# Vertical take-off survey drone

## Who needs it and why
Mapping crews work from fields and forest tracks where there is no runway. They want the area that a fixed wing covers and the landing spot of a multicopter. The product is a quadplane: a winged drone with four lift rotors for take-off and landing and a separate propeller for cruise. The source of energy is open.

## Targets
- Take-off mass: 25 kg at most, the limit of our operating class.
- Payload: 3 kg, camera included.
- Endurance: 2.5 hours at about 100 km/h.
- Hover: 5 minutes in total at 25 kg, with a fifth of the charge left.
- Lift thrust: at least 1.5 times the take-off weight.
- Strength: 3 g in flight, and a 3 g landing.
- Volume: 40 a year.

## In the field
- Goes into a van with no piece longer than 1.8 m.
- Two people rig it in 15 minutes with hand tools.
- Stands on rough grass: turning parts stay 100 mm off the ground.
- Works in light rain and dust.

## Safety
- The crew can run the cruise propeller while the lift rotors cannot turn.
- The point where the lift rotors are armed is at least 200 mm from any rotor disc.

## Must fit
- Our mapping camera, looking straight down: body 100 x 74 x 48 mm, 0.42 kg, lens 62 mm in diameter and 36 mm long, four M3 threads on 80 x 54 mm in the lens face.

## Shop and suppliers
Machining, sheet metal, woodworking, thermoforming, moulding, casting, printing in plastics and metal, electronics assembly and painting, in house or nearby. We buy stock parts and material cut to size, but have no composite lay-up.

# The design

**Hours against kilograms**

I start with the cruise, because endurance decides what sits in the body. At 25 kg and a lift-to-drag ratio of about eight, drag is 245 / 8 = 31 N. At 28 m/s that is 0.86 kW, or about 1.4 kW at the shaft with a propeller efficiency of 0.6. Two and a half hours take 3.5 kWh. Good lithium-ion packs hold 240 Wh/kg, so an electric cruise needs 15 kg of cells. The 10 kg left would not even cover the airframe and lift rotors, which I budget at 12. A 50 cc two-stroke weighs 1.9 kg and burns, by my estimate, 1.2 litres an hour. Petrol wins, with a 3.7 litre tank. The engine's 3.7 kW leaves plenty for the climb.

Hover is short and needs quick control of each rotor, so it stays electric. At 29 kg, the mass with full tank and payload, each rotor holds 71 N. A 24 inch propeller needs about 1 kW at the shaft for that, or 2.2 N m at 4,300 rpm, which is the motor's rating. Full thrust of 127 N takes 4 N m, its peak. Two 6-cell, 12 Ah packs in series give 44.4 V. Hover draws an estimated 105 A.

**Where things sit**

The engine pushes from behind the body. A tractor propeller would put exhaust and oil ahead of the lens and the airspeed probe. A tail must then pass the pusher, and two booms do that while they carry the rotors. They stand 590 mm from the centre line. The rotor tips clear the body by about 140 mm, and the discs stay about 80 mm clear of the wing's trailing edge.

For the tail I compare a flat tailplane with two fins against an inverted V. The first needs an elevator and two rudders. The V does both jobs with two surfaces and two servos, and ties the boom ends together just as well.

The booms lean outward by 2 degrees. In hover each rotor's side force of 2.5 N acts 0.6 m from the centre and adds 1.5 N m of yaw to its 2.2 N m of reaction.

The tank's middle lies 35 mm ahead of the rotors' centre, so burning 2.8 kg of fuel moves the balance by only 4 mm. The camera looks through the belly at y = -428, and there each extra kilogram moves the balance 17 mm forward. A heavy payload therefore means balancing again.

**Skins without a lay-up room**

Laminated skins would be lightest, but we cannot make them. Forty aircraft a year suit vacuum-formed sheet: simple formers, with trimming and holes routed afterwards. Thin sheet buckles, so wing, tail and boom skins of ASA are glued to rigid foam, cut for us by a supplier. The body, except its hatch, is PET, because petrol does not harm it. It has no foam, but plywood frames and floors, laser-cut with tenons that locate one another. Wing tips, pylons and most ribs have hollows and leaning pockets that no flat sheet gives, so they are sintered nylon.

The wing skins carry no main load. At 3 g and 29 kg each wing lifts 430 N at about 800 mm from the centre. A 29.6 mm carbon tube takes that into a 34 x 30 mm aluminium sleeve across the body. Between the side walls the sleeve sees 430 x 0.692 = 298 N m, or 196 MPa on 1,520 mm3, against about 275 MPa for 6061-T6.

**One rotor pulling alone**

The harder case is a front rotor at full thrust with the rear one stopped. It twists the wing with 127 x 0.6 = 76 N m; I design for 114 N m. A round spar in a plain sleeve resists none of this. So two 7075 plates at the boom pass the twist into a braided carbon box of 50 x 30 mm, where it makes 40 MPa of shear. A third plate at the wing root hands it to a lock pin and a rear spar 244 mm apart, and the nylon block that holds them passes it to the sleeve and the body shell. The box ends are glued over riveted aluminium plugs, since a 1 mm carbon wall should not carry rivets.

The boom's spar is aluminium box, 38 x 30 x 1 mm. A round tube would need saddles under every motor and controller; the box has flat faces. With both rotors at full thrust it sees about 65 MPa at the slot for its wiring, where the stress is highest. Each boom hangs on two M5 screws that clamp metal all the way, with no skin or nylon between.

**Control surfaces**

At 100 km/h and 20 degrees an aileron of 734 x 65 mm needs roughly 0.3 N m, taking a hinge coefficient of 0.2. The ruddervators are smaller. Each servo gives 1 N m steadily and 2.5 N m at its peak, through arms of equal length. Each surface turns on one 3 mm carbon rod with three supports, and comes off when the rod is drawn and the servo's link undone.

**Petrol beside 44 volts**

Two closed frames shut the fuel bay off from packs and switches. The tank slides in through a gasketed door, and every lead and hose passes a seal. Air enters the bay by holes in front and leaves by a hood in its belly cover.

The engine stands on four rubber mounts. Stainless standoffs slow the heat on its way to them, and two snubbers catch the engine plate if the rubber fails. A bright aluminium sheet shields the firewall, and the throttle servo sits ahead of it.

All four rotors at full thrust would draw 284 A through the 200 A main fuse. Should that fuse melt in the air, all four stop and the aircraft falls. The autopilot reads this current, so it is to hold the sum to 180 A; that setting is not in the model yet, which still allows 284 A for seconds.

Each rotor has its own fuse and pair of leads. Blind-mate plugs join them as wing and boom go on. A plug low on the nose breaks the lift supply, and with it the avionics' backup from those packs; the ignition has its own switch. The crew starts the engine with that plug out.

**Legs**

Two 7075 bows, 5 mm thick, are the springs. At 3 g and 29 kg a rear foot takes 226 N, 252 mm outside its screws. That is 57 N m on a 52 mm strip less two holes, or about 330 MPa against some 500 at yield.

**Building and rigging**

Frames, floors and sleeve are bonded into a chassis, and the two body shells close over it. The ignition unit goes in through its belly opening, the tank through the hatch and its own door, and the electronics from above through the hatch. In the field there are six hand screws for the wings, four screws for the booms and two for the tail.

**Verdicts**

- Take-off mass with full load: missed. My budget was 19.9 kg with packs and camera. I now estimate 23.9 kg with harness and paint, because formed skins, foam and metal load paths weigh more than laminates. Full payload and tank make about 29 kg.
- Payload of 3 kg: missed within 25 kg. With the camera aboard, 1.1 kg is left for fuel and anything else.
- Endurance: missed within 25 kg. The camera and 1.4 litres give about 1.2 hours. The tank itself holds enough for 2.5.
- Hover: met on paper even at 29 kg, 12 Ah x 0.8 / 105 A = 5.5 minutes. To be flown.
- Lift thrust: not yet shown at 25 kg, missed at 29 kg. The limit of 180 A leaves each rotor 45 A, which is 0.42 of the way from the hover's 26 A to the 71 A of full thrust. Current rises faster than thrust, so each gives at least 71 + 0.42 x 56 = 94.5 N. That makes 378 N, or 1.54 times the weight at 25 kg but only 1.33 at 29 kg. The 1.54 rests on estimated currents, so thrust at 45 A has to be measured: under 92 N a rotor, even 25 kg needs the larger fuse described below. The limit itself, and the heat in fuse, leads, plug and power board at 180 A, are to be tested on the ground before the first flight. To fly at 29 kg with the full 508 N takes a 300 A fuse, which is a larger type: room for its holder is still to be found, and leads, plug and power board must be checked for heat at 284 A.
- 3 g in flight and on landing: to be tested. Sleeve and bows pass by calculation, but each carbon main spar has a hand screw's hole in its compressed top near the wing root. At the sleeve's mouth the spar carries 430 x 0.601 = 258 N m, or about 250 MPa without any notch. The stress at the hole must be worked out against the tube maker's strength before release, and then that needs a proof load.
- Longest piece: met. The body with probe and engine is 1.63 m, a wing with its spar 1.60 m. The lift propellers are turned across the booms.
- Ground clearance: met. The pusher's tip is 143 mm up with the bows unloaded, and I expect about 20 mm of sag.
- Arming point: met, over 210 mm from the nearest disc even at the plug's edge.
- Cruise propeller with the lift rotors dead: met.
- Camera: met. The lens ends 2 mm inside the belly at its axis, and about level with it at its outboard edge.
- Rigging time, rain and dust: to be tested.
- Forty a year: not shown. The processes suit it, with no hard moulds, but the hours for each aircraft are still to be worked out; not costed.

The mass is the real fault. The next kilograms must come out of the skins and cores. Full payload and 3 litres for 2.5 hours make 23.9 + 2.58 + 2.25 = 28.7 kg, so 3.7 kg must go, and by my estimate skins and cores weigh only about 4 kg together. Laminated ones still weigh something, so they alone cannot close the gap. A question to the buyer, then: which gives way, the payload, the hours or the 25 kg, and may laminated parts be bought in so that it gives way less?

Still open, and not yet in the model that follows:
- Lift current: the autopilot's limit of 180 A.
- Main spar: the stress at the hand screw's hole, to be worked out before release.
- Mass: the release waits for the buyer's answer. If the 25 kg gives way, the 300 A fuse must be worked out too.

design.py (build123d, millimetres) builds the pieces and their assembly, and ends with product, the parts list, where each made piece names the folder of its shop programs. Its other words: bodies: what moves as one, the first standing still; joins: how the copies of a body hold; joints: a tree, each at 0 in the pose drawn; loops: pins that close a linkage; cables: drawn only; order: each copy with the way it comes from, and how far; show: about six seconds of the product at work; yearly: how many are made in a year; spec: the ratings, loads, sizes and flows of such a product; drives: what moves each axis; tools: tool points with their payload; balances: it walks, flies, swims or balances. Part 1 of 5:

FILE: design.py
"""Hybrid VTOL survey aircraft: four electric lift rotors on two booms, a petrol pusher and an inverted V tail.

x runs along the span toward the left wing, y aft from the centre of the rotors, z up from the ground.
"""

import math
from bisect import bisect
from collections import namedtuple
from functools import cache

from build123d import *


# ---------------------------------------------------------------- general
BOND = 0.12  # glue line between a skin and what it covers
SEAM = 0.09  # each skin stops this far short of its parting plane
SLIP = 0.2  # play on the diameter of glued and sliding seats
DRAFT = 1.5
PLY, THIN_PLY, THICK_PLY = 4, 3, 6
TENON = 20
CLEAR = {2.2: 2.5, 2.9: 3.2, 3: 3.4, 4: 4.5, 5: 5.5}  # clearance holes
PILOT = {2.2: 1.7, 2.9: 2.3}  # pilot holes of tapping screws
PITCH = {3: 0.5, 4: 0.7, 5: 0.8, 6: 1, 6.35: 1.27, 10: 1.5}

# ---------------------------------------------------------------- pod
# y, half width, belly, height of the widest line, top, fullness below and above it, lean of the chine
POD = [(-904, 4, 319, 323, 327, 0.5, 0.5, 0.35),
       (-890, 27, 308, 323, 351, 0.48, 0.48, 0.35),
       (-865, 57, 293, 324, 388, 0.5, 0.5, 0.3),
       (-820, 92, 272, 326, 430, 0.54, 0.52, 0.22),
       (-750, 121, 256, 329, 471, 0.6, 0.55, 0.12),
       (-650, 140, 251, 333, 497, 0.66, 0.57, 0.02),
       (-520, 150, 256, 338, 499, 0.74, 0.6, 0),
       (-370, 151, 265, 350, 474, 0.82, 0.62, 0),
       (-220, 151, 268, 368, 458, 0.88, 0.6, 0),
       (0, 150, 268, 396, 454, 0.91, 0.6, 0),
       (180, 148, 268, 402, 447, 0.91, 0.55, 0),
       (300, 127, 268, 390, 440, 0.85, 0.53, 0),
       (390, 88, 270, 358, 430, 0.7, 0.55, 0),
       (400, 82, 271, 356, 428, 0.68, 0.55, 0)]
POD_WALL = 1.05
POD_NOSE, POD_TAIL = -892, 390  # ends of the shells
NOSE_Z = POD[0][3]
NOSE_LAND = 0.8  # the rims of the nose tip and of its plug end in a land, and glue fills the seam flush
# Wing stub: x, leading edge, trailing edge, depth of the lower surface against the wing's
STUB = [(40, -214, 296, 2.5), (100, -212, 284, 2.3), (135, -207, 260, 2), (150, -198, 246, 1.6),
        (165, -185, 234, 1.3), (180, -177, 226, 1.12), (200, -172, 220, 1), (210, -171, 218, 0.96)]
STUB_EDGE, STUB_FLARE = 2.4, 0.03  # radius of the stub's trailing edge

HATCH_AT, HATCH_SLOPE = (0, -500, 389), 5
HATCH = Plane(origin=HATCH_AT).rotated((HATCH_SLOPE, 0, 0))  # the plane of the rim; the sizes below lie in it
HATCH_FRONT, HATCH_REAR, HATCH_RAKE = -261, 270, 38
HATCH_WALL, HATCH_GAP, HATCH_CORNER = 0.9, 1.1, 3
SILL_WIDTH, SILL_END, SILL_TOP = 15, 20, -2.3
SEAL_WIDTH, SEAL, SEAL_SHUT = 5, 4, 2.8  # soft foam, as cut and with the hatch latched
HATCH_PIN_D, HATCH_PIN, HATCH_PINS = 4, 10, [(x, y) for y in (HATCH_FRONT + 14, HATCH_REAR - 13) for x in (-70, 70)]
LATCH_Y, LATCH_Z, KEEPER_Z, LATCH_SCREWS = -501, 372, 400, (-8, 2)
HATCH_VENT, POD_VENT, VENT_D = (88, -260), (-10, -146), 3
PROBE_D, PROBE_BORE, PROBE_TIP = 5, 2, -969
NIPPLE_D, NIPPLE, NIPPLE_PITCH, NOSE_PLUG = 3, 8, 6, 14  # for the air hoses
STATIC_Y, STATIC_Z, STATIC_D = -380, 335, 3  # a flush port in each flank, where the flow has come back to within 4 % of the flight speed
ANTENNA_Y, ANTENNA_D, ANTENNA_STEM = -30, 48, 12
FILLER_Y, FILLER_Z, FILLER_D = 179, 314, 10
FILLER_PITCH, FILLER_SHANK, FILLER_PAD = 0.75, 12, (24, 5.5)  # its nut draws the skin against a pad, so wide and so deep under the outer face
VENT_AT, VENT_THREAD, VENT_BOSS, VENT_NIPPLE = (-22, 24), 6, (14, 4.5), (10, 9, 18)  # on the fuel bay's cover; the nipple's spout, thread and barb
ARMING_AT, ARMING_D, ARMING_DEPTH, ARMING_PLUG = (86, -788), 40, 24, (32, 14)  # low on the nose's left side, clear of the four discs
ARMING_COLLAR = (52, 12)
SWITCHES, SWITCH_Z, SWITCH_D, SWITCH_DEPTH, SWITCH_THROW = {"ignition": -350, "master": -315}, 368, 20, 20, 14  # on the left flank
STRIP, KEEL_STRIP, SPINE_STRIP = (24, 0.5), (-876, 90), (-232, 383)  # both shells lap on these; wide and thick, from and to
Cover = namedtuple("Cover", "y d")
FUEL_COVER, ENGINE_COVER, COVER_LAND, COVER_LEDGE, COVER_RING = Cover(155, 110), Cover(328, 92), 7, 4, 2.5  # in the belly
# Air enters the fuel bay by its front holes and is drawn out by a hood on its cover; the other holes drain it, and the lowest point of the nose
DRAINS, DRAIN_X, DRAIN_D, HOOD = {-205: 12, 84: 6, 240: 6, -650: 4}, 21, 6, (28, 32, 8)  # y: diameter; the hood is so wide, long and deep

# Frames and floors. Each frame is given by its front face.
NOSE_FRAME, BAY_FRAME, MAIN_FRAME, REAR_FRAME, FIREWALL = -756, -545, -222, 268, POD_TAIL - THICK_PLY
FLOOR_Z = 284
DECK = FLOOR_Z + PLY
FRONT_TENONS, REAR_TENONS = (-30, 30), (-70, 70)
WALL_X, WALL_TOP, WALL_TENONS = 108, 400, (322, 378)
WALL_FEET, WALL_NOSE, WALL_NOSE_TOP = (-150, 150), -316, (304, 332)  # the nose reaches through the main frame, over the front legs
BEARER_X, BEARER_Z, BEARER_TENONS = 36, (300, 396), (322, 372)
# Main and rear frame shut the fuel bay off from all that switches or sparks: the tank has a door, and each lead and hose a seal
DOOR_Z, DOOR_WAY, DOOR_CORNER, DOOR_LAND, DOOR_THICK = 349, (184, 88), 12, 11, 1.6
DOOR_SCREWS, DOOR_SCREW_OUT, DOOR_STOP_D, DOOR_RING = (-70, 0, 70), 7, 6, (2, 7)  # the ring is so thick, and so at its bosses
GASKET_WIDTH, GASKET, GASKET_SHUT = 8, 2, 1.4  # soft foam, as cut and with the door on its stops
FEED_WIRE, WING_LOOM, SIGNAL, HOSE_D, SLEEVED_HOSE_D = 4.5, 5, 3, 5, 8
DUCT_X, DUCT_Z, DUCT, DUCT_SEAL, DUCT_PITCH = 127, 352, (12, 48), (22, 60, 3), 7  # cable ways beside the side walls
DUCT_LEADS = [(d, DUCT_Z + DUCT_PITCH * (2.5 - k)) for k, d in enumerate((*[FEED_WIRE] * 4, WING_LOOM, SIGNAL))]  # diameter and height
LEAD_HOLE, ANTENNA_HOLE, REAR_HOLES = 9, (0, 428), {"fuel": (18, 400), "throttle": (18, 330), "ignition": (-14, 333)}
FIREWALL_HOLES, FIREWALL_HOLE_D = {"fuel": (17, 413), "sense": (0, 290)}, 11
SPARK_HOLE, SPARK_HOLE_D, SPARK_LEAD_D = (-3, 410), 22, 7  # the plug's cap, 20 across, goes through before the slit grommet goes in
ROD_SLOT = (-23, 401, 10, 20)

# Equipment
PACK, PACK_AT = (72, 183, 58), [(37, -644), (-37, -644)]
PACK_STRAPS, PACK_POLES, PACK_POLE_Z, PACK_SOCKET = (-690, -598), 9, 50, 6
AUX_PACK, AUX_PACK_AT = (138, 57, 40), (0, -511)
BACKUP, BACKUP_AT = (24, 48, 16), (92, -640)
FUSE, FUSE_AT, FUSE_STUDS, FUSE_FEET, FUSE_FOOT = (22, 48, 24), (114, -506), 30, 57, (10, 3)
TANK, TANK_Y, TANK_STRAPS = (180, 256, 85), -35, (-55, 55)  # the straps run lengthwise and close in front, toward the hatch
IGNITION, IGNITION_AT = (44, 70, 26), (311, 335)  # y and z on the right engine bearer, behind the fuel bay
STRAP_WIDTH, STRAP_THICK, PAD = 20, 1, 2
CAMERA_AT, CAMERA, LENS_D, LENS, CAMERA_PORT = (38, -428), (100, 74, 48), 62, 36, 68  # a full-frame body with a 35 mm f/2.8 lens
CAMERA_PLATE, CAMERA_POSTS, CAMERA_SCREWS = (144, 96), (128, 80), (80, 54)
PILOT_AT, AUTOPILOT, PILOT_TRAY, PILOT_POSTS = (-84, -429), (44, 82, 22), (66, 88), (54, 74)
POWER_AT, POWER_BOARD, POWER_POSTS = (-53, -317), (104, 116), (92, 102)
AVIONICS_AT, AVIONICS_BOARD, AVIONICS_POSTS = (54, -317), (100, 116), (90, 102)
PRESS_FIT_D, PRESS_FIT_PITCH, PRESS_FIT_PINS = 1.475, 2.54, 4  # the square field of holes under each of the packs' studs
FEEDS = {"rear left": 33, "front left": 11, "front right": -11, "rear right": -33}  # x of each rotor's fuse and studs on the power board
POWER_PORTS = {"pack +": (39, -34), "pack + 2": (39, -16), "pack -": (-39, -40), "pack - 2": (-23, -40), "sense": (0, -52), "backup": (-46, 5),
               **{f"{rotor} {pole}": (x, y) for rotor, x in FEEDS.items() for pole, y in (("+", 32), ("-", 48))}}
AVIONICS_PORTS = {"pack": (31, -52), "camera": (13, -52), "radio": (-8, -52), "supply": (-24, -52), "backup": (-42, -41), "signals": (16, 31),
                  "left": (28, 53), "right": (-28, 53), "throttle": (-10.5, 53), "ignition": (0.5, 53), "stop": (11, 53)}
RADIO_AT, RADIO, WHIP = (-102, -511), (36, 50, 14), 70
AIRSPEED_AT, AIRSPEED, STATIC_FORK = (-92, -660), (18, 28, 12), (-92, -610)
POST, POST_STUD, BOARD, TRAY = 12, 6, 1.6, 2
FLOOR_NUT_D, FLOOR_NUT_FLANGE = 4.2, (9, 0.8)  # posts, dampers and fuse are screwed into tee nuts from above
LIFT_VOLTS, AVIONICS_VOLTS, HOVER_AMPS = 44.4, 21.6, 105

# ---------------------------------------------------------------- undercarriage
Bow = namedtuple("Bow", "y flat radius slope")
FRONT_BOW, REAR_BOW = Bow(-273, 97, 88, 64.5), Bow(242, 76, 120, 59)
BOW_TOP, BOW_THICK, BOW_WIDTH, FOOT_WIDTH = 266, 5, 38, 24
BOW_ROOT_WIDTH, BOW_TAPER = 52, 30  # wider under the belly, and back to its width within so many degrees of the knee
FOOT_RADIUS, TOE_RISE, TOE, TOE_CORNER = 25, 22, 11, 10
BOW_BREAK = 0.3
BOW_SCREWS = (132, 30)  # two rows
# Each end of a bow is screwed to a doubler that lies on the floor, and reaches out under a notch in the side wall
DOUBLER, DOUBLER_ARM, DOUBLER_THICK, BOW_SPACER_D, BOW_WASHER = (22, 44), 12, 5, 12, 1
DOUBLER_ENDS = {FRONT_BOW: (-33, 47), REAR_BOW: (-78, 0)}  # along the wall, from the bow

# ---------------------------------------------------------------- wing and tail, each in the frame of its left panel
Panel = namedtuple("Panel", "place root tip nose sweep trail thick camber hinge flap_from flap_to flap_radius horn skin")
WING_Z, BOOM_X, BOOM_Z = 410, 590, 366
TAIL_TOP, TAIL_SLOPE, TAIL_BEND = 107, 32, 70  # half width of the flat top, slope of the panels, radius between them
TAIL_SPAN = (BOOM_X - TAIL_TOP) / math.cos(math.radians(TAIL_SLOPE))
TAIL_Z = BOOM_Z + TAIL_SPAN * math.sin(math.radians(TAIL_SLOPE))
WING = Panel(Location((0, 0, WING_Z)), 200, 1496, -172, 5.3, 220, 0.13, 0.03, 155, 760, 1496, 8.5, 1100, 0.65)
TAIL = Panel(Location((TAIL_TOP, 0, TAIL_Z), (0, TAIL_SLOPE, 0)), 36, 524, 1072, -2.8, 1300, 0.11, 0, 1240, 46, 514, 6.5, 366, 0.5)
FLAP_SKIN, EDGE = 0.7, 0.45  # wall, and half the thickness of a trailing edge
COVE, END_GAP, SPIGOT, SHELL = 3, 1, 10, 1  # skin's edge to the hinge line; beside a flap; tips into skins; printed walls
# A flap turns on one long rod, which is borne at both ends and by an arm in the middle. With the rod drawn out, the flap comes off aft.
HINGE_ROD, HINGE_BORE, HINGE_WAY, AILERON_ROD, RUDDERVATOR_ROD = 3, 3.25, 4, (200.5, 1505.5), (36.5, 565.5)
HINGE_ARM, FLAP_PLUG, FLAP_NOTCH = (11, 5.6), 12, ((0, -8.5), (15, 12), 3)  # wide, high; long; centre, size and corner
HINGE_SCREW_X = TAIL_SPAN + 6  # the seat of the screw that shuts a ruddervator's rod in
# Upturned tip: x, roll, y and z of the leading edge, y and z of the trailing edge, thickness and camber of the section
WINGLET = [(1516, 1, -51, 1, 220, 0, 0.126, 0.028), (1537, 4, -51, 4, 220, 0, 0.112, 0.023), (1557, 10, -44, 11, 220, 0, 0.09, 0.015),
           (1572, 24, -20, 20, 219, 1, 0.07, 0.008), (1582, 42, 30, 30, 216, 5, 0.06, 0.003), (1589, 58, 96, 40, 212, 16, 0.06, 0),
           (1595, 68, 155, 48, 211, 33, 0.075, 0), (1599, 74, 195, 53, 212, 51, 0.12, 0)]
WINGLET_SETBACK = 0.2  # the hollow's nose falls back by this share of the sweep, which keeps the wall round the leading edge

# Spars, ribs and cores. Both skins are glued all over to cores of rigid foam, which lie between the ribs and also back the seam at the nose.
Tube = namedtuple("Tube", "y z d bore start end")
MAIN_SPAR = Tube(-12, 7, 29.6, 26, 2, 1001.5)
OUTER_SPAR = Tube(25, 7, 20, 18, 746, 1496)
REAR_SPAR = Tube(133, 7, 12, 10, 170, 1496)
TAIL_SPAR = Tube(1112, 0, 12, 10, 2, 550)
SLEEVE_D, SLEEVE_BORE = 34, 30
# The boom's pitching moment goes by two aluminium cheeks into a carbon box, and by a plate at the root into lock pin and rear spar
BOX, BOX_AT, BOX_ENDS = (50, 30, 1, 3), (33, 10), (202.7, 601.9)  # wide, high, wall, corner; y and z; x
# Each end of the box is glued over a plug, which is riveted to its plate: 114 N m put 2.1 MPa into the glue and 123 MPa into the rivets
BOX_PLUG, PLUG_WALL, PLUG_FLOOR, PLUG_CORNER, PLUG_BORE = 20, 1.5, 3, 3.5, 16
RIVET_D, RIVET_HOLE, RIVETS, RIVET_ROOM = 4, 4.1, (34, 14), (9, 2.6)  # the heads lie in recesses of root block and core
RIB_PLATE, ROOT_PLATE_ENDS, CHEEK_ENDS, CHEEK_WINDOW = 2.5, (-124, 166), (-80, 179), (30, 15)
WING_RIB_X, BOOM_RIB_X = 1000, 592
BRIDGE_WALL, BRIDGE_WEBS = 1.4, (TAIL_SPAR.y, 1210)
WING_DUCT, TAIL_DUCT, POWER_DUCT, DUCT_D = (92, 9), (1146, 0), (52, 14), 12  # cable ways through ribs and cores
ROOT_RIB, BOOM_RIB, HINGE_RIB, RIB_WEB, THIN_WEB = 14, 20, 14, 3, 1.5
ROOT_WEB, ROOT_BOSS = 5.5, 34  # of the root block
KNOB_X, KNOB_Y, KNOB_LENGTH = 181, (-111, MAIN_SPAR.y, REAR_SPAR.y), 20
KNOB_TURNS = {1: (60, 140, 115), -1: (150, 135, 95)}
KNOB_BUSH_D, KNOB_BUSH, ROOT_FLOAT = 10, 8, 1  # the seats of lock pin and rear spar are slots, so much longer than high
LOCK_PIN_D, LOCK_GROOVE_D, LOCK_SHANK_D, LOCK_TIP, LOCK_SHANK = 12, 6.5, 10, 168, 28
CONNECTOR, CONNECTOR_NOSE, CONNECTOR_FLOAT, ANGLED_SOCKET = (12, 60, 12), 9, 0.6, 18

# Servos and linkages
SERVO, SERVO_NECK, SERVO_SHAFT_END = (33, 35.5, 15), 4, 8  # case along the shaft, long, thick; arm to case; shaft to the case's end
SERVO_LUG_X, SERVO_LUG, SERVO_HOLES = -12, 2, (-31.5, 12)
ARM, ARM_THICK, LINK, LINK_SHANK, ROD_INSET, BALL = 20, 3, 55, 17, 10, 6
LID, LID_AT, LID_THICK, LID_CORNER = (70, 64), (-15, -10), 1.4, 5
LID_SCREWS = (62, 50)
AILERON_THROW, RUDDERVATOR_THROW, THROTTLE_THROW = 20, 25, 37.5

# ---------------------------------------------------------------- booms, in the frame of the left one: z = 0 on the tail tube's axis
BOOM_CANT = 2  # the rotors lean outward, for yaw control
BOOM_PLACE = Location((BOOM_X, 0, BOOM_Z), (0, BOOM_CANT, 0))
BOOM_SEAM, BOOM_TOP, BOOM_WALL, BOOM_END = 8, 22, 0.75, 816
BOOM = [(y, w, low, BOOM_SEAM, high, k, 0.68, 0.03) for y, w, low, high, k in (
    (-707, 4, 4, 11, 0.55), (-701, 13, -2, 15.5, 0.56), (-688, 20.5, -9, 19, 0.6), (-666, 25.5, -15, 21.5, 0.68), (-630, 27, -18, BOOM_TOP, 0.73),
    (-560, 27, -18, BOOM_TOP, 0.73), (600, 27, -18, BOOM_TOP, 0.73), (665, 27, -18, BOOM_TOP, 0.73), (740, 22, -18, 19.5, 0.72), (816, 17, -16.5, 16.5, 0.72),
    (826, 16.5, -16.3, 16.2, 0.72))]
PYLON = [(y, w, 8, 12, high, 0.6, k, 0) for y, w, high, k in (
    (-262, 7, 23.2, 0.7), (-220, 17, 24.5, 0.8), (-180, 21, 28, 0.86), (-155, 22.5, 34, 0.9), (-134, 23, 43, 0.92), (-110, 23, 45, 0.94),
    (100, 23, 45, 0.94), (160, 19, 45, 0.94), (196, 9, 45, 0.94))]
PYLON_GAP, PYLON_WALL = 0.55, 1.3  # the wing bears on the boom's two pillars, not on its skin
BOOM_SPAR, BOOM_SPAR_Z, BOOM_SPAR_ENDS = (38, 30, 1, 3), 3, (-632, 680)  # wide, high, wall, corner
SPAR_TOP, SPAR_BOTTOM = BOOM_SPAR_Z + BOOM_SPAR[1] / 2, BOOM_SPAR_Z - BOOM_SPAR[1] / 2
SPAR_CEILING, SPAR_FLOOR = SPAR_TOP - BOOM_SPAR[2], SPAR_BOTTOM + BOOM_SPAR[2]
BOOM_CORE_ENDS, BOOM_CORE_Z = (-630, 664), (-8, 15)  # foam on both sides of the spar, behind the skins' seam
# Each boom screw clamps a lug in the wing's cheeks, a pillar and the top of the spar against a nut inside that
FRONT_BOLT, REAR_BOLT = -66, 165
BOOM_BOLTS = {FRONT_BOLT: 60, REAR_BOLT: 45}  # y: length of the screw
BOOM_SCREW_TIP, BOOM_NUT, SCREW_WELL_D = 6.5, (31, 22, 8), 11
LUG, LUG_TENONS = (19, 14, 5), (24, 10)
PILLAR_D, PILLAR_FOOT_D, PILLAR_FOOT, PILLAR_FLOAT = 14, 30, 4, 2  # the rear pillar's seats are slots, so much longer than wide
BOOM_PLUG_Y, BOOM_PLUG_Z, BOOM_CONTACTS = WING_DUCT[0], 36, (76, 108)  # y of each rotor's contacts
TRUNK_SLOT = ((0, BOOM_PLUG_Y), (13, 61), 3.5)  # under the plug, skin and spar are open, and the pylon's trunk lines them
BOOM_VENT_Y, BOOM_VENT, BOOM_NOSE_SCREW = -479, (4, 22), -665
ROTOR_Y, MOTOR_Z, MOTOR_D, MOTOR_HOLES = 605, 23, 88, 25  # four M4 on a 25 mm square
MOUNT, MOUNT_CORNER, ACCESS_D, LEAD_HOLE_D = 36, 5, 8, 16
BELL_TOP, PROP_SEAT, PROP_HUB, PROP_PILOT, PROP_BOLTS = 28, 33, 8, 10, 20  # above the motor's base; four M3 on a 20 mm circle
PROP_HUB_D, PROP_PLATE_D, PROP_PLATE = 30, 28, 2
# Each speed controller stands on a plate that is screwed under a window in the spar
ESC, ESC_Y, ESC_WINDOW, ESC_CORNER = (26, 66, 15), 515, (28, 80), 4
ESC_PLATE, ESC_SCREWS, ESC_NUT = (32, 104, 2), (-46, 46), (24, 10, 4)
CONING = 1  # the lift blades rise toward their tips
# Blades: radius, chord, pitch angle, thickness
LIFT_BLADE = [(8, 24, 2, 0.24), (30, 25, 10, 0.22), (55, 38, 18, 0.14), (85, 58, 18, 0.09), (120, 59, 14, 0.08), (170, 52, 10, 0.075),
              (220, 43, 8, 0.07), (265, 33, 6.5, 0.07), (295, 25, 6, 0.07), (305, 19, 5.5, 0.07)]
ROTORS = {"front left": (1, -1, -1, 39), "front right": (-1, -1, 1, -44),  # side, end, hand (1 anticlockwise from above), angle as it stands
          "rear left": (1, 1, 1, -45), "rear right": (-1, 1, -1, 53)}
TAIL_TUBE_D, TAIL_TUBE_BORE, TAIL_TUBE_ENDS = 28, 25, (716, 1120)
TAIL_COLLAR_D, TAIL_COLLAR = 31, 14
TAIL_INSERT, TAIL_SCREW_Y, TAIL_SCREW_SEAT = 30, 737, 16.8
TAIL_SLEEVE_D, TAIL_SPIGOT_D, TAIL_SPIGOT, TAIL_CONE = 30.6, 21, 56, (684, 708)  # the spigot lies so far inside the spar
TAIL_PLUG_SEAT, TAIL_PLUG, TAIL_FLANGE_D, TAIL_FLANGE = 16, 18, 22, 1.5
TAIL_CONTACTS, TAIL_CONTACT = (10, 7, 4), 5  # three rings about one axis, which mate at any angle
BULLET = [(1037, 15.5), (1130, 15.5), (1190, 13.5), (1245, 9.5), (1302, 2.5)]  # y, radius

# ---------------------------------------------------------------- engine
CRANK_Z, CYLINDER_Y, ENGINE_BACK, ENGINE_NOSE, PUSHER_Y, PUSHER_TURN = 383, 535, 445, 606, 632, 14
ENGINE_HOLES, ISOLATOR_HOLES, MOUNT_Z = (70, 60), (110, 60), 342  # four M5 on a 70 x 60 rectangle
ISOLATOR_D, ISOLATOR, ISOLATOR_STUD, ENGINE_PLATE, NUT_PLATE = 20, 15, 12, 4, 5
PLATE_Y = POD_TAIL + ISOLATOR
SNUBBER_D, SNUBBER_HEAD, SNUBBER_PLAY = 8, (20, 2), 2.5  # two of them catch the engine plate if the rubber gives way
# Bright sheet on the firewall, with a visor bent over each upper isolator and a fence between hose and left silencer
SHIELD, SHIELD_BEND, SHIELD_FOOT, SHIELD_SCREWS = 1.5, 1.5, 354, [(side * x, z) for x, z in ((20, 366), (42, 402)) for side in (1, -1)]
VISOR, VISOR_Z, FENCE, FENCE_X, FENCE_Z, RELIEF = (24, 14), 385, 38, 26, (396, 424), 1.5
SILENCER_X, SILENCER_Z, SILENCER_D, SILENCER_ENDS, PORT_D = 58, 411, 52, (410, 552), 20
PORT_Y, PORT_Z = 526, 417
OUTLET_Y, OUTLET_D, OUTLET_TOP, CAP_D, CAP_LENGTH = 455, 26, 516, 30, 31
CARB_Y, CARB_Z, THROTTLE_X, THROTTLE_LINK, THROTTLE_LEAN = 462, 430, -18, 120, 55  # the servo stands ahead of the firewall, away from the engine's heat
# The pusher's blade: radius, chord, pitch angle, thickness, and how far its section is the hub's ellipse
PUSHER_BLADE = [(0, 48, 0, 0.72, 1), (10, 46, 2, 0.73, 1), (22, 38, 12, 0.7, 0.9), (38, 33, 27, 0.48, 0.55), (58, 35, 30, 0.28, 0.15), (86, 41, 25, 0.18, 0),
                (120, 41, 19, 0.14, 0), (160, 35, 14.5, 0.125, 0), (200, 26, 11.5, 0.125, 0), (226, 18, 10, 0.135, 0), (240, 12, 9.5, 0.17, 0)]
PUSHER_HUB, CRANK_D, PUSHER_WASHER = 24, 10, 4

FOOT = (Align.CENTER, Align.CENTER, Align.MIN)
HEAD = (Align.CENTER, Align.CENTER, Align.MAX)


# ================================================================ lofting
def sin(degrees):
    return math.sin(math.radians(degrees))


def cos(degrees):
    return math.cos(math.radians(degrees))


def tan(degrees):
    return math.tan(math.radians(degrees))


def steps(start, end, count):
    return [start + (end - start) * k / (count - 1) for k in range(count)]


def corners(size, at=(0, 0)):
    """The four holes of a rectangular pattern."""
    return [(at[0] + i * size[0] / 2, at[1] + j * size[1] / 2) for j in (-1, 1) for i in (-1, 1)]


def row_at(rows, s):
    """A row between the given ones, on curves that pass through them and never overshoot."""
    k = min(max(bisect([r[0] for r in rows], s) - 1, 0), len(rows) - 2)
    rate = lambda i: [(v - u) / (rows[i + 1][0] - rows[i][0]) for u, v in zip(rows[i], rows[i + 1])]
    slope = lambda i: [2 * p * q / (p + q) if p * q > 0 else 0 for p, q in zip(rate(max(i - 1, 0)), rate(min(i, len(rows) - 2)))]
    h = rows[k + 1][0] - rows[k][0]
    t = (s - rows[k][0]) / h
    return [(1 + 2 * t) * (1 - t) ** 2 * a + t * (1 - t) ** 2 * h * p + t * t * (3 - 2 * t) * b + t * t * (t - 1) * h * q
            for a, b, p, q in zip(rows[k], rows[k + 1], slope(k), slope(k + 1))]


def hull_row(rows, y, wall):
    """The row at y, a wall further in."""
    row, ahead = row_at(rows, y), row_at(rows, y + 0.01)
    for i, way in ((1, -1), (2, 1), (4, -1)):
        row[i] += way * wall * math.hypot(1, (ahead[i] - row[i]) / 0.01)
    return row


def quarter(row, upper, keel):
    """Poles (x, z) of a quarter of a hull's section, from its widest line to its crown or keel."""
    _, w, low, mid, high, k_low, k_high, chine = row
    z, k = (high, k_high) if upper else (low, k_low)
    h = z - mid
    return [(w, mid), (w - chine * k * min(abs(h), 1.2 * w), mid + k * h), (k * w, z - math.copysign(k * w * tan(keel), h)), (0, z)]


def on_quarter(poles, known, value):
    """The point of a quarter whose x (known = 0) or z (known = 1) has that value."""
    point = lambda t: [sum(p[i] * b for p, b in zip(poles, ((1 - t) ** 3, 3 * t * (1 - t) ** 2, 3 * t * t * (1 - t), t ** 3))) for i in (0, 1)]
    low, high, rising = 0, 1, poles[3][known] > poles[0][known]
    for _ in range(30):
        t = (low + high) / 2
        low, high = (t, high) if (point(t)[known] < value) == rising else (low, t)
    return point(t)


def hull_edges(row, keel, spot):
    return [Edge.make_bezier(*[spot(side * x, z) for x, z in quarter(row, upper, keel)]) for upper in (True, False) for side in (1, -1)]


def hull(rows, wall=0, keel=0, start=None, end=None, count=48):
    """A smooth body along y, or with a wall the room inside it. Its sections crowd toward the ends."""
    start, end = start or rows[0][0], end or rows[-1][0]
    spots = [start + (end - start) * (0.12 * f + 0.44 * (1 - cos(180 * f))) for f in steps(0, 1, count)]
    return Solid.make_loft([Wire(hull_edges(hull_row(rows, y, wall), keel, lambda x, z: (x, y, z))) for y in spots])


def hull_face(rows, y, thick, wall, keel=0):
    """The largest flat frame (x, z) that fits inside a hull from y to y + thick."""
    a, b = hull_row(rows, y, wall), hull_row(rows, y + thick, wall)
    row = [y, min(a[1], b[1]), max(a[2], b[2]), (a[3] + b[3]) / 2, min(a[4], b[4]), min(a[5], b[5]), min(a[6], b[6]), max(a[7], b[7])]
    return Face(Wire(hull_edges(row, keel, lambda x, z: (x, z, 0))))


@cache
def pod_body(wall=0):
    return hull(POD, wall, DRAFT, start=POD[0][0] + 4 * wall, end=POD[-1][0] - (not wall), count=40)


@cache
def boom_body(wall=0):
    return hull(BOOM, wall, start=BOOM[0][0] + wall, end=BOOM[-1][0] - (not wall), count=72)


def pod_width(y, z, wall=0):
    row = hull_row(POD, y, wall)
    return on_quarter(quarter(row, z > row[3], DRAFT), 1, z)[0]


def pod_height(x, y, upper=True, wall=0):
    return on_quarter(quarter(hull_row(POD, y, wall), upper, DRAFT), 0, abs(x))[1]


def flank(y, z):
    """A seat on the left flank of the pod: Z points out of the skin, Y up along it."""
    at = lambda y, z: Vector(pod_width(y, z), y, z)
    aft, up = at(y + 0.5, z) - at(y - 0.5, z), at(y, z + 0.5) - at(y, z - 0.5)
    out = aft.cross(up).normalized()
    return Location(Plane(at(y, z) + out * 0.05, x_dir=up.cross(out), z_dir=out))


def belly_seat(x, y):
    """A seat on the belly of the pod: Z points out of the skin."""
    at = lambda x, y: Vector(x, y, pod_height(x, y, False))
    across, aft = at(x + 0.5, y) - at(x - 0.5, y), at(x, y + 0.5) - at(x, y - 0.5)
    out = aft.cross(across).normalized()
    return Location(Plane(at(x, y) + out * 0.03, x_dir=across, z_dir=out))


def naca(u, thick, camber):
    """Half thickness and mean line of a NACA four-digit section of chord 1."""
    half = 5 * thick * (0.2969 * u ** 0.5 - 0.126 * u - 0.3516 * u ** 2 + 0.2843 * u ** 3 - 0.1036 * u ** 4)
    return half, camber * ((0.8 * u - u * u) / 0.16 if u < 0.4 else (0.2 + 0.8 * u - u * u) / 0.36)


def foil_point(nose, trail, thick, camber, u, side, wall=0, edge=EDGE):
    """(y, z) on the upper (side 1) or lower (-1) surface at u of the chord, a wall further in."""
    def outer(u):
        half, mean = naca(u, thick, camber)
        return Vector(nose + u * (trail - nose), (trail - nose) * (mean + side * half) + side * edge * u)
    along = (outer(u + 1e-6) - outer(u)).normalized() if u else Vector(0, side)
    return outer(u) + Vector(along.Y, -along.X) * side * wall


def foil_wire(nose, trail, thick, camber, spot, wall=0, end=None, edge=EDGE, count=19):
    """A closed section from its nose to y = end; spot(y, z) places its points."""
    last = ((end or trail) - nose) / (trail - nose)
    side = lambda s: [foil_point(nose, trail, thick, camber, last * v * v, s, wall, edge) for v in steps(0, 1, count)]
    points = [spot(p.X, p.Y) for p in side(1)[::-1] + side(-1)[1:]]
    return Wire([Edge.make_spline(points, parameters=list(range(len(points)))), Edge.make_line(points[-1], points[0])])


def foil(panel, x):
    return panel.nose + (x - panel.root) * tan(panel.sweep), panel.trail, panel.thick, panel.camber


def skin_height(panel, x, y, side, wall=0):
    nose, trail, *_ = foil(panel, x)
    u = (y - nose) / (trail - nose)
    for _ in range(3):
        point = foil_point(*foil(panel, x), u, side, wall)
        u += (y - point.X) / (trail - nose)
    return point.Y


def panel_body(panel, x0, x1, wall=0, end=None):
    """The panel between two stations, or with a wall the room inside it as far as y = end."""
    return Solid.make_loft([foil_wire(*foil(panel, x), lambda y, z: Vector(x, y, z), wall, end) for x in (x0, x1)], ruled=True)


def panel_half(panel, x0, x1, side, wall=0):
    """What lies under the upper or lower surface, and a little past the chord plane."""
    wires = []
    for x in steps(x0, x1, 6):
        points = [Vector(x, p.X, p.Y) for v in steps(0, 1.005 if wall else 1, 25) for p in [foil_point(*foil(panel, x), v * v, side, wall)]]
        past = -side * (3 if wall else 1)
        base = [points[-1], Vector(x, points[-1].Y + 0.2, past), Vector(x, points[0].Y - 0.2, past), points[0]]
        rise = points[1].Z - points[0].Z
        surface = Edge.make_spline(points, [Vector(0, 0.05 * abs(rise), rise), points[-1] - points[-2]], parameters=list(range(25)), scale=False)
        wires.append(Wire([surface, *[Edge.make_line(a, b) for a, b in zip(base, base[1:])]]))
    return Solid.make_loft(wires)


def stub_point(x, v, side):
    _, nose, trail, depth = row_at(STUB, x)
    half, mean = naca(v * v, WING.thick, WING.camber)
    height = (WING.trail - WING.nose) * (mean + side * half) * (1 if side > 0 else depth)
    return Vector(x, nose + v * v * (trail - STUB_EDGE - nose), WING_Z + height + side * (STUB_EDGE * v * v + (WING.root - x) * STUB_FLARE * v ** 0.5))


def stub_wire(x, wall):
    def inside(v, side):
        point = stub_point(x, v, side)
        along = (stub_point(x, v + 1e-4, side) - point).normalized() if v else Vector(0, 0, side)
        out = Vector(0, -along.Z, along.Y) * side
        return point - out * wall * math.hypot(1, (stub_point(x + 0.01, v, side) - point).dot(out) / 0.01)
    top, bottom = ([inside(v, side) for v in steps(0, 1, 17)] for side in (1, -1))
    trail = row_at(STUB, x)[2]
    tip = trail + (WING.root - x) * STUB_FLARE - wall * math.hypot(1, (row_at(STUB, x + 0.01)[2] - trail) / 0.01)
    bulge = Vector(0, (tip - (top[-1].Y + bottom[-1].Y) / 2) * 4 / 3, 0)
    return Wire([Edge.make_spline(top[::-1] + bottom[1:], parameters=list(range(33))), Edge.make_bezier(bottom[-1], bottom[-1] + bulge, top[-1] + bulge, top[-1])])


@cache
def stub_body(wall=0):
    return Solid.make_loft([stub_wire(x, wall) for x in steps(STUB[0][0], STUB[-1][0], 18)])


def knob_seat(y):
    """The top of a knob's bush, which stands just proud of the stub."""
    _, nose, trail, _ = row_at(STUB, KNOB_X)
    return round(stub_point(KNOB_X, math.sqrt((y - nose) / (trail - STUB_EDGE - nose)), 1).Z + 1.3)


def lift_blade(hand):
    """A propeller blade along X that pushes toward +Z; hand 1 turns anticlockwise about Z."""
    rows, wires = LIFT_BLADE, []
    for radius in steps(rows[0][0], rows[-1][0], 22):
        _, chord, pitch, thick = row_at(rows, radius)
        spot = lambda y, z: Vector(radius, -hand * (y * cos(pitch) + z * sin(pitch)), z * cos(pitch) - y * sin(pitch) + (radius - rows[0][0]) * tan(CONING))
        wires.append(foil_wire(-0.42 * chord, 0.58 * chord, thick, 0.03, spot, edge=0.3, count=9))
    return Solid.make_loft(wires)


# ================================================================ places
def opposite(place):
    """The same place on the right side of the aircraft, for a piece that is mirrored in, or symmetric about, its own YZ plane."""
    plane, flip = Plane(place), lambda v: Vector(-v.X, v.Y, v.Z)
    return Location(Plane(flip(plane.origin), x_dir=-flip(plane.x_dir), z_dir=flip(plane.z_dir)))


def sided(place, side, across="X"):
    """A place on the left (side 1) or its fellow on the right; across is the piece's own axis that is square to its plane of symmetry."""
    return place if side > 0 else opposite(place) * {"X": Rot(0, 0, 0), "Y": Rot(0, 0, 180), "Z": Rot(0, 180, 0)}[across]


def both(*places, across="X"):
    """Left places, then right ones."""
    return [sided(place, side, across) for side in (1, -1) for place in places]


ALONG_X, ALONG_Y, FORWARD, UPSIDE_DOWN = Rot(0, 90, 0), Rot(-90, 0, 0), Rot(90, 0, 0), Rot(180, 0, 0)  # where a piece's Z comes to point
AS_FRAME, AS_RIB = Location(Plane.XZ), Location(Plane.YZ)


def flap_middle(panel):
    return (panel.flap_from + panel.flap_to) / 2


def hinge_place(panel, x):
    """On a flap's hinge line, with Y toward the trailing edge."""
    z = sum(skin_height(panel, flap_middle(panel), panel.hinge, side) for side in (1, -1)) / 2
    return Location((x, panel.hinge, z), (-math.degrees(math.atan2(z, panel.trail - panel.hinge)), 0, 0))


def servo_place(panel):
    """On the servo's shaft, in the plane of its arm. It lies on its lid, and that in the lower skin."""
    y = panel.hinge - LINK + LID_AT[1]
    front, rear = (skin_height(panel, panel.horn + LID_AT[0], y + way * LID[1] / 2, -1, panel.skin) for way in (-1, 1))
    slope = math.degrees(math.atan2(rear - front, LID[1]))
    z = (front + rear) / 2 - LID_AT[1] * tan(slope) + 0.5 + SERVO[2] / 2
    rise = hinge_place(panel, 0).position.Z - z
    return Location((panel.horn, panel.hinge - math.sqrt(LINK ** 2 - rise ** 2), z), (slope, 0, 0))


def linkage_place(panel):
    """On the servo's shaft, with Y toward the hinge: arm, rod and horn make a parallelogram below it."""
    shaft = servo_place(panel).position
    return Location(shaft, (math.degrees(math.asin((hinge_place(panel, 0).position.Z - shaft.Z) / LINK)), 0, 0))


def lid_place(panel):
    return servo_place(panel) * Pos(*LID_AT, -SERVO[2] / 2)


def bow_shape(bow):
    """Length of the straight leg, and the centre of the foot's curl, which touches the ground."""
    knee = Vector(bow.flat, BOW_TOP - BOW_THICK - bow.radius)
    out, down = Vector(sin(bow.slope), cos(bow.slope)), Vector(cos(bow.slope), -sin(bow.slope))
    start = knee + out * (bow.radius + BOW_THICK + FOOT_RADIUS)
    leg = (start.Y - FOOT_RADIUS - BOW_THICK) / sin(bow.slope)
    return leg, knee, start + down * leg


IN_WING = WING.place.inverse() * BOOM_PLACE  # the boom's frame, seen from the wing's
LOCK_PIN_Z = knob_seat(KNOB_Y[0]) - KNOB_LENGTH - 0.75 - LOCK_GROOVE_D / 2
ROOT_PLUG = Location((WING.root, *WING_DUCT), (0, -90, 0))  # in the wing's frame
BOOM_PLUG = Pos(0, BOOM_PLUG_Y, BOOM_PLUG_Z)  # in the boom's frame
THROTTLE = Location(Plane((THROTTLE_X, CARB_Y, CARB_Z), x_dir=(-1, 0, 0), z_dir=(0, cos(THROTTLE_LEAN), -sin(THROTTLE_LEAN)))) * Pos(0, -THROTTLE_LINK, 0)
THROTTLE_SERVO = THROTTLE * Rot(180 - THROTTLE_LEAN, 0, 0)
IGNITION_SEAT = Location(Plane((PLY / 2 - BEARER_X, *IGNITION_AT), x_dir=(0, 0, 1), z_dir=(1, 0, 0)))
ARMING, FILLER, STATIC = belly_seat(*ARMING_AT), opposite(flank(FILLER_Y, FILLER_Z) * Pos(0, 0, 0.06)), flank(STATIC_Y, STATIC_Z)
VENT = Pos(VENT_AT[0], FUEL_COVER.y + VENT_AT[1], round(pod_height(0, FUEL_COVER.y, False)) - 1)
ROOT_X = WING.root + SEAM
CHEEKS = [BOOM_RIB_X + way * (BOOM_RIB + RIB_PLATE) / 2 for way in (-1, 1)]
LUGS = {y: Pos(0, y, BOOM_SCREW_TIP + length - LUG[2]) for y, length in BOOM_BOLTS.items()}  # their undersides, in the boom's frame


# ================================================================ features that several pieces share
def other_hand(part):
    return mirror(part, about=Plane.YZ)


def turned(outline):
    """A solid of revolution about Z from its outline (radius, z)."""
    with BuildPart() as part:
        with BuildSketch(Plane.XZ):
            Polygon(*outline, align=None)
        revolve(axis=Axis.Z)
    return part.part


def bush_outline(d, bore, length, chamfer=0.4):
    r = d / 2
    return [(bore / 2, 0), (r - chamfer, 0), (r, chamfer), (r, length - chamfer), (r - chamfer, length), (bore / 2, length)]


def rod(place, d, length, align=None):
    """A round bar along the Z of a place, to add or to cut with; it is centred there unless aligned."""
    return Solid.make_cylinder(d / 2, length).moved(place * Pos(0, 0, {None: -length / 2, FOOT: 0, HEAD: -length}[align]))


def spar_seat(tube, x0, x1, extra=SLIP):
    return rod(Pos(x0, tube.y, tube.z) * ALONG_X, tube.d + extra, x1 - x0, FOOT)


def connector_seat(place, depth, extra=SLIP):
    with BuildPart() as seat:
        with BuildSketch(Plane(place)):
            RectangleRounded(CONNECTOR[0] + extra, CONNECTOR[1] + extra, 3 + extra / 2)
        extrude(amount=depth, both=True)
    return seat.part


# ================================================================ pod
def hatch_outline(gap):
    """The hatch from the side, in the rim's frame (y, z), drawn in by a gap."""
    front = HATCH_FRONT + gap / cos(HATCH_RAKE)
    return [(front - gap * tan(HATCH_RAKE), gap), (HATCH_REAR - gap, gap), (HATCH_REAR - gap, 150), (front - 150 * tan(HATCH_RAKE), 150)]


@cache
def pod_half():
    """The left half of the pod with its wing stub, before it is drilled."""
    with BuildPart() as shell:
        add(pod_body())
        add(stub_body())
        add(pod_body(POD_WALL), mode=Mode.SUBTRACT)
        add(stub_body(POD_WALL), mode=Mode.SUBTRACT)
        with Locations((SEAM, POD_NOSE, 0)):
            Box(WING.root - 2 * SEAM, POD_TAIL - POD_NOSE - 2 * SEAM, 600, align=Align.MIN, mode=Mode.INTERSECT)
        with BuildSketch(Plane(HATCH.location * AS_RIB)) as opening:
            Polygon(*hatch_outline(0), align=None)
            fillet(opening.vertices().sort_by(Axis.Y)[:2], HATCH_CORNER)
        extrude(amount=WING.root, mode=Mode.SUBTRACT)
    return shell.part


def belly_port(x, y, d):
    """A large hole in the belly: a place halfway up its edge, and the diameter."""
    edge = [pod_height(x + d / 2 * cos(a), y + d / 2 * sin(a), False) for a in range(0, 360, 30)]
    return Pos(x, y, (min(edge) + max(edge) + POD_WALL) / 2) * UPSIDE_DOWN, d


def pod_holes(side):
    """Drilled holes of a shell, as they lie on the left one: a place on the skin with Z pointing out, and the diameter."""
    top = lambda x, y: Pos(x, y, pod_height(x, y))
    belly = lambda x, y: Pos(x, y, pod_height(x, y, False)) * UPSIDE_DOWN
    holes = [(Pos(KNOB_X, y, knob_seat(y) - 1), KNOB_BUSH_D + 0.5) for y in KNOB_Y]
    holes += [(belly(x, y), BOW_SPACER_D + 1) for bow in (FRONT_BOW, REAR_BOW) for x, y in corners(BOW_SCREWS, (0, bow.y)) if x > 0]
    holes += [(flank(LATCH_Y, LATCH_Z) * Pos(0, y, 0), CLEAR[2.2]) for y in LATCH_SCREWS]
    holes += [(top(0, ANTENNA_Y), ANTENNA_STEM + SLIP), belly_port(0, *FUEL_COVER), belly_port(0, *ENGINE_COVER)]
    holes += [(STATIC, STATIC_D + 0.1), *[(belly(DRAIN_X, y), d) for y, d in DRAINS.items()]]
    if side > 0:
        return holes + [belly_port(*CAMERA_AT, CAMERA_PORT), (ARMING, ARMING_D), *[(flank(y, SWITCH_Z), SWITCH_D) for y in SWITCHES.values()]]
    return holes + [(flank(FILLER_Y, FILLER_Z), FILLER_D + SLIP), (top(-POD_VENT[0], POD_VENT[1]), VENT_D)]


def drilled(part, holes, depth=6):
    with BuildPart() as piece:
        add(part)
        add([rod(place, d, 2 * depth) for place, d in holes], mode=Mode.SUBTRACT)
    return piece.part


def make_pod_shell_left():
    return drilled(pod_half(), pod_holes(1))


def make_pod_shell_right():
    return other_hand(drilled(pod_half(), pod_holes(-1)))


def seam_strip(ends, upper, holes):
    """Lies in the frames' notches, and follows the inside of the shells along their seam. Holes are (x, y, d)."""
    with BuildPart() as strip:
        with Locations((0, ends[0], WALL_TOP if upper else NOSE_Z)):
            Box(STRIP[0], ends[1] - ends[0], 200, align=(Align.CENTER, Align.MIN, Align.MIN if upper else Align.MAX))
        add(pod_body(POD_WALL + BOND), mode=Mode.INTERSECT)
        add(pod_body(POD_WALL + BOND + STRIP[1]), mode=Mode.SUBTRACT)
        add([rod(Pos(x, y, pod_height(x, y, upper)), d, 30) for x, y, d in holes], mode=Mode.SUBTRACT)
    return strip.part


def make_keel_strip():
    return seam_strip(KEEL_STRIP, False, [(*CAMERA_AT, CAMERA_PORT)])


def make_spine_strip():
    return seam_strip(SPINE_STRIP, True, [(0, ANTENNA_Y, ANTENNA_STEM + 1), (*POD_VENT, 2 * VENT_D)])


def cover_screws(cover):
    reach = cover.d / 2 - 6
    return [belly_seat(reach * cos(a), cover.y + reach * sin(a)) for a in range(45, 360, 90)]


def belly_disc(cover, d, wall, thick):
    """A round piece of the belly, that starts a wall inside the skin."""
    with BuildPart() as disc:
        add(rod(Pos(0, cover.y, FLOOR_Z + 10), d, 40, HEAD))
        add(pod_body(wall), mode=Mode.INTERSECT)
        add(pod_body(wall + thick), mode=Mode.SUBTRACT)
    return disc.part


def cover_ring(cover):
    """Glued inside both shells round an opening. Its collar stiffens their edge; the cover lies on its ledge, and is screwed to its four bosses."""
    with BuildPart(mode=Mode.PRIVATE) as bosses:
        add([rod(seat * Pos(0, 0, -POD_WALL - 1), 9, 7, HEAD) for seat in cover_screws(cover)])
    with BuildPart() as ring:
        outside, top = cover.d + 2 * COVER_LAND, Pos(0, cover.y, FLOOR_Z - 1)
        add(rod(top, outside, 30, HEAD))
        add(pod_body(POD_WALL + BOND), mode=Mode.INTERSECT)
        add(rod(top, outside - 2 * COVER_RING, 60) & pod_body(POD_WALL + BOND + COVER_RING), mode=Mode.SUBTRACT)
        with BuildSketch(Plane.XY.offset(FLOOR_Z + 10)):
            with Locations((0, cover.y)):
                Circle(cover.d / 2 - COVER_LEDGE)
            with Locations(*[(seat.position.X, seat.position.Y) for seat in cover_screws(cover)]):
                Circle(6, mode=Mode.SUBTRACT)
        extrude(amount=-40, mode=Mode.SUBTRACT)
        add(bosses.part)
        add([rod(seat, PILOT[2.9], 24) for seat in cover_screws(cover)], mode=Mode.SUBTRACT)
    return ring.part


def belly_cover(cover):
    return drilled(belly_disc(cover, cover.d - 1, 0, POD_WALL + BOND - 0.02), [(seat, CLEAR[2.9]) for seat in cover_screws(cover)])


def make_fuel_bay_ring():
    return cover_ring(FUEL_COVER)

def make_fuel_bay_cover():  # a hand reaches the tank's nipples and the filler's nut through its opening
    (wide, long, deep), mouth, belly = HOOD, FUEL_COVER.y, pod_height(0, FUEL_COVER.y, False)
    with BuildPart() as cover:
        add(belly_cover(FUEL_COVER))
        with BuildSketch(Plane.YZ):
            Polygon((mouth - long, belly + 0.8), (mouth - long, belly - 0.4), (mouth, belly - deep), (mouth, belly + 0.8), align=None)
        extrude(amount=wide / 2, both=True)
        with BuildSketch(Plane.YZ):
            Polygon((mouth - long + 6, belly + 3), (mouth - long + 6, belly - 0.5), (mouth + 1, belly - deep + 1), (mouth + 1, belly + 3), align=None)
        extrude(amount=wide / 2 - 1.2, both=True, mode=Mode.SUBTRACT)
        add(rod(VENT, *VENT_BOSS, FOOT))
        add(rod(VENT, VENT_THREAD + 0.4, 20), mode=Mode.SUBTRACT)
    return cover.part


def make_engine_bay_ring():
    return cover_ring(ENGINE_COVER)


def make_engine_bay_cover():  # over the ignition unit and the throttle servo
    return drilled(belly_cover(ENGINE_COVER), [(belly_seat(0, ENGINE_COVER.y), DRAIN_D)])


def hatch_holes():
    vent = Pos(*HATCH_VENT, pod_height(*HATCH_VENT)) * Rot(0, 20, 0)
    return [(HATCH.location.inverse() * place, d) for places, d in ((both(vent), VENT_D), (both(flank(LATCH_Y, KEEPER_Z)), CLEAR[2.2])) for place in places]


def hatch_front():
    """Points of the hatch's front edge as seen from above: it clears the raked edge of the opening."""
    def edge(z):
        y = HATCH_FRONT - z * tan(HATCH_RAKE)
        at = HATCH.from_local_coords((0, y, z))
        return pod_width(at.Y, at.Z, POD_WALL), y + HATCH_GAP
    low, high = 0, 100
    for _ in range(20):
        z = (low + high) / 2
        low, high = (z, high) if edge(z)[0] > 1 else (low, z)
    half = [edge(z * (1 - f * f)) for f in steps(1.04, 0.14, 9)]
    return [*half, (0, edge(z)[1]), *[(-x, y) for x, y in half[::-1]]]


def make_hatch():
    with BuildPart() as hatch:
        add(pod_body().moved(HATCH.location.inverse()))
        add(pod_body(HATCH_WALL).moved(HATCH.location.inverse()), mode=Mode.SUBTRACT)
        with BuildSketch(Plane.XY.offset(HATCH_GAP)):
            with BuildLine():
                front = Spline(*hatch_front())
                x, y = hatch_front()[0]
                Polyline(front @ 0, (200, y), (200, HATCH_REAR - HATCH_GAP), (-200, HATCH_REAR - HATCH_GAP), (-200, y), front @ 1)
            make_face()
        extrude(amount=150, dir=(0, 0, 1), mode=Mode.INTERSECT)
    return drilled(hatch.part, hatch_holes(), 4)


def rim_ring(top, wall, pin_hole=0, thick=THIN_PLY, width=SILL_WIDTH, end_width=SILL_END):
    """A flat ring inside the skin, in the plane of the hatch's rim, with its upper face at that height."""
    def side(inset, y0, y1):
        spots = [(y, HATCH.from_local_coords((0, y, top))) for y in steps(y0, y1, 14)]
        return [(pod_width(at.Y, at.Z, wall + BOND) - inset, y) for y, at in spots]
    with BuildPart() as ring:
        with BuildSketch():
            for inset, end, mode in ((0, 3, Mode.ADD), (width, 3 + end_width, Mode.SUBTRACT)):
                left = side(inset, HATCH_FRONT + end, HATCH_REAR - end)
                right = [(-x, y) for x, y in left]
                with BuildLine():
                    Spline(*left)
                    Spline(*right)
                    Line(left[0], right[0])
                    Line(left[-1], right[-1])
                make_face(mode=mode)
            if pin_hole:
                with Locations(*HATCH_PINS):
                    Circle(pin_hole / 2, mode=Mode.SUBTRACT)
        extrude(amount=thick, dir=(0, 0, 1))
    return ring.part


def make_hatch_sill():
    return rim_ring(SILL_TOP, POD_WALL - BOND / 4, HATCH_PIN_D + 0.1)


def make_hatch_seal():
    """Keeps the latches taut, and rain off packs and boards. What enters at the end seams falls clear of them and drains through the belly."""
    return rim_ring(SILL_TOP + SEAL_SHUT, POD_WALL, 0, SEAL, SEAL_WIDTH, SEAL_WIDTH)


def make_hatch_frame():
    return rim_ring(SILL_TOP + SEAL_SHUT + THIN_PLY, HATCH_WALL, HATCH_PIN_D + 0.4)


def make_nose_tip():
    with BuildPart() as tip:
        for wall, start, end in ((0, None, POD_NOSE - 2 * SEAM), (POD_WALL + 0.25, POD_NOSE - 2, POD_NOSE + NOSE_PLUG)):
            add(hull(POD, wall, DRAFT, start=start, end=end - NOSE_LAND, count=6))
            extrude(tip.faces().sort_by(Axis.Y)[-1], amount=NOSE_LAND, dir=(0, 1, 0))
        add(hull(POD, POD_WALL + 1.8, DRAFT, start=POD_NOSE + 1, end=POD_NOSE + NOSE_PLUG + 1, count=6).cut(rod(Pos(0, POD_NOSE, NOSE_Z) * ALONG_Y, PROBE_D + 4, 60)), mode=Mode.SUBTRACT)
        add(rod(Pos(0, POD_NOSE, NOSE_Z) * ALONG_Y, PROBE_D + 0.1, 60), mode=Mode.SUBTRACT)
    return tip.part


PROBE_COLLAR = [(PROBE_D / 2 + 0.05, 0), (4.5, 0), (4.5, 3), (3.4, 6), (PROBE_D / 2 + 0.05, 6)]


def make_probe_collar():
    return turned(PROBE_COLLAR)


def frame(y, tenons, windows=(), mortises=(), holes=(), top=None, thick=PLY, bond=BOND):
    """A plywood frame in the pod, drawn as (x, z). Windows are (x, z, wide, high), mortises (x, z, high) for upright boards, holes (x, z, d)."""
    with BuildPart() as part:
        with BuildSketch():
            add(hull_face(POD, y, thick, POD_WALL + bond, DRAFT))
            if y < SPINE_STRIP[1]:
                with BuildSketch(mode=Mode.PRIVATE) as notches:
                    Rectangle(STRIP[0] + 1, 600, align=(Align.CENTER, Align.MIN))
                    add(hull_face(POD, y, thick, POD_WALL + bond + STRIP[1], DRAFT), mode=Mode.SUBTRACT)
                add(notches.sketch, mode=Mode.SUBTRACT)
            if top:
                split(bisect_by=Plane.XZ.offset(-top), keep=Keep.TOP)
            for x in tenons:
                with Locations((x, FLOOR_Z + PLY / 2)):
                    Rectangle(TENON + SLIP, PLY + SLIP, mode=Mode.SUBTRACT)
            for x, z, high in mortises:
                with Locations((x, z)):
                    Rectangle(PLY + 2 * bond, high + SLIP, mode=Mode.SUBTRACT)
            for x, z, wide, high in windows:
                with Locations((x, z)):
                    RectangleRounded(wide, high, min(wide / 2 - 1, high / 2 - 1, 12), mode=Mode.SUBTRACT)
            for x, z, d in holes:
                with Locations((x, z)):
                    Circle(d / 2, mode=Mode.SUBTRACT)
        extrude(amount=thick, dir=(0, 0, 1))
    return part.part


def under_sill(y):
    return HATCH_AT[2] + (y - HATCH_AT[1]) * tan(HATCH_SLOPE) + (SILL_TOP - THIN_PLY) / cos(HATCH_SLOPE)


def pairs(x, heights, length=TENON):
    return [(side * x, z, length) for side in (1, -1) for z in heights]


def make_nose_frame():
    return frame(NOSE_FRAME, FRONT_TENONS, [(0, 324, 196, 46)], top=under_sill(NOSE_FRAME))


def make_bay_frame():
    return frame(BAY_FRAME, FRONT_TENONS + REAR_TENONS, [(0, 360, 236, 116)], top=under_sill(BAY_FRAME))


DOOR_HOLES = [*[(x, way * (DOOR_WAY[1] / 2 + DOOR_SCREW_OUT)) for way in (-1, 1) for x in DOOR_SCREWS], *[(way * (DOOR_WAY[0] / 2 + DOOR_SCREW_OUT), 0) for way in (-1, 1)]]


def make_main_frame():  # the tank slides aft through its doorway
    windows = [(0, DOOR_Z, *DOOR_WAY), *[(side * DUCT_X, DUCT_Z, *DUCT) for side in (1, -1)]]
    mortises = pairs(WALL_X, WALL_TENONS[1:]) + pairs(WALL_X, [(DECK + WALL_NOSE_TOP[1]) / 2], WALL_NOSE_TOP[1] - DECK)
    return frame(MAIN_FRAME, FRONT_TENONS + REAR_TENONS, windows, mortises, [(*ANTENNA_HOLE, LEAD_HOLE), *[(x, DOOR_Z + z, CLEAR[2.9]) for x, z in DOOR_HOLES]])


def door_outline(grow):
    with BuildSketch() as outline:
        RectangleRounded(DOOR_WAY[0] + 2 * grow, DOOR_WAY[1] + 2 * grow, DOOR_CORNER + grow)
    return outline.sketch


def make_tank_door():
    """Its spigot enters the doorway, and its stops meet the frame when the gasket is squeezed by three tenths."""
    with BuildPart() as door:
        with BuildSketch():
            add(door_outline(DOOR_LAND))
        extrude(amount=DOOR_THICK)
        with BuildSketch():
            add(door_outline(-0.5))
            add(door_outline(-2), mode=Mode.SUBTRACT)
            with Locations(*[(x, 0) for x in DOOR_SCREWS]):
                Rectangle(1.5, DOOR_WAY[1] - 2)
        extrude(amount=-GASKET_SHUT - PLY - 1)
        with Locations(*DOOR_HOLES):
            Cylinder(DOOR_STOP_D / 2, GASKET_SHUT, align=HEAD)
            Cylinder(CLEAR[2.9] / 2, 10, mode=Mode.SUBTRACT)
    return door.part


def make_door_gasket():  # closed-cell nitrile foam
    with BuildPart() as gasket:
        with BuildSketch():
            add(door_outline(GASKET_WIDTH))
            add(door_outline(0), mode=Mode.SUBTRACT)
            with Locations(*DOOR_HOLES):
                Circle(DOOR_STOP_D / 2 + 0.2, mode=Mode.SUBTRACT)
        extrude(amount=GASKET)
    return gasket.part


def make_door_ring():  # glued behind the main frame, for the door's screws
    with BuildPart() as ring:
        with BuildSketch():
            add(door_outline(DOOR_LAND))
            add(door_outline(2), mode=Mode.SUBTRACT)
        extrude(amount=-DOOR_RING[0])
        with Locations(*DOOR_HOLES):
            Cylinder(3.6, DOOR_RING[1], align=HEAD)
            Cylinder(PILOT[2.9] / 2, 3 * DOOR_RING[1], mode=Mode.SUBTRACT)
    return ring.part


def make_duct_seal():  # the leads are drawn through before they get their ends
    with BuildPart() as seal:
        with BuildSketch():
            RectangleRounded(*DUCT_SEAL[:2], 5)
            for d, z in DUCT_LEADS:
                with Locations((0, z - DUCT_Z)):
                    Circle(d / 2, mode=Mode.SUBTRACT)
        extrude(amount=DUCT_SEAL[2])
    return seal.part


def make_rear_frame():
    return frame(REAR_FRAME, REAR_TENONS, (), pairs(WALL_X, WALL_TENONS) + pairs(BEARER_X, BEARER_TENONS), [(*at, LEAD_HOLE) for at in REAR_HOLES.values()])


BRACKET_SCREWS = [(SERVO_LUG_X - 6.5, y) for y in (-19, 0)]  # in the throttle servo's frame
SNUBBERS = [(side * ISOLATOR_HOLES[0] / 2, MOUNT_Z) for side in (1, -1)]
BRACKET_HOLES = [(p.X, p.Z) for x, y in BRACKET_SCREWS for p in [(THROTTLE_SERVO * Pos(x, y, 0)).position]]  # the same, in the firewall


def make_firewall():
    holes = [*[(x, z, CLEAR[5]) for x, z in corners(ISOLATOR_HOLES, (0, MOUNT_Z))], *[(x, z, FIREWALL_HOLE_D) for x, z in FIREWALL_HOLES.values()],
             (*SPARK_HOLE, SPARK_HOLE_D), *[(x, z, CLEAR[2.9]) for x, z in BRACKET_HOLES], *[(x, z, CLEAR[3]) for x, z in SHIELD_SCREWS],
             *[(x, z, SNUBBER_D + SLIP) for x, z in SNUBBERS]]
    return frame(FIREWALL, (), [ROD_SLOT], pairs(BEARER_X, BEARER_TENONS), holes, thick=THICK_PLY, bond=2 * BOND)
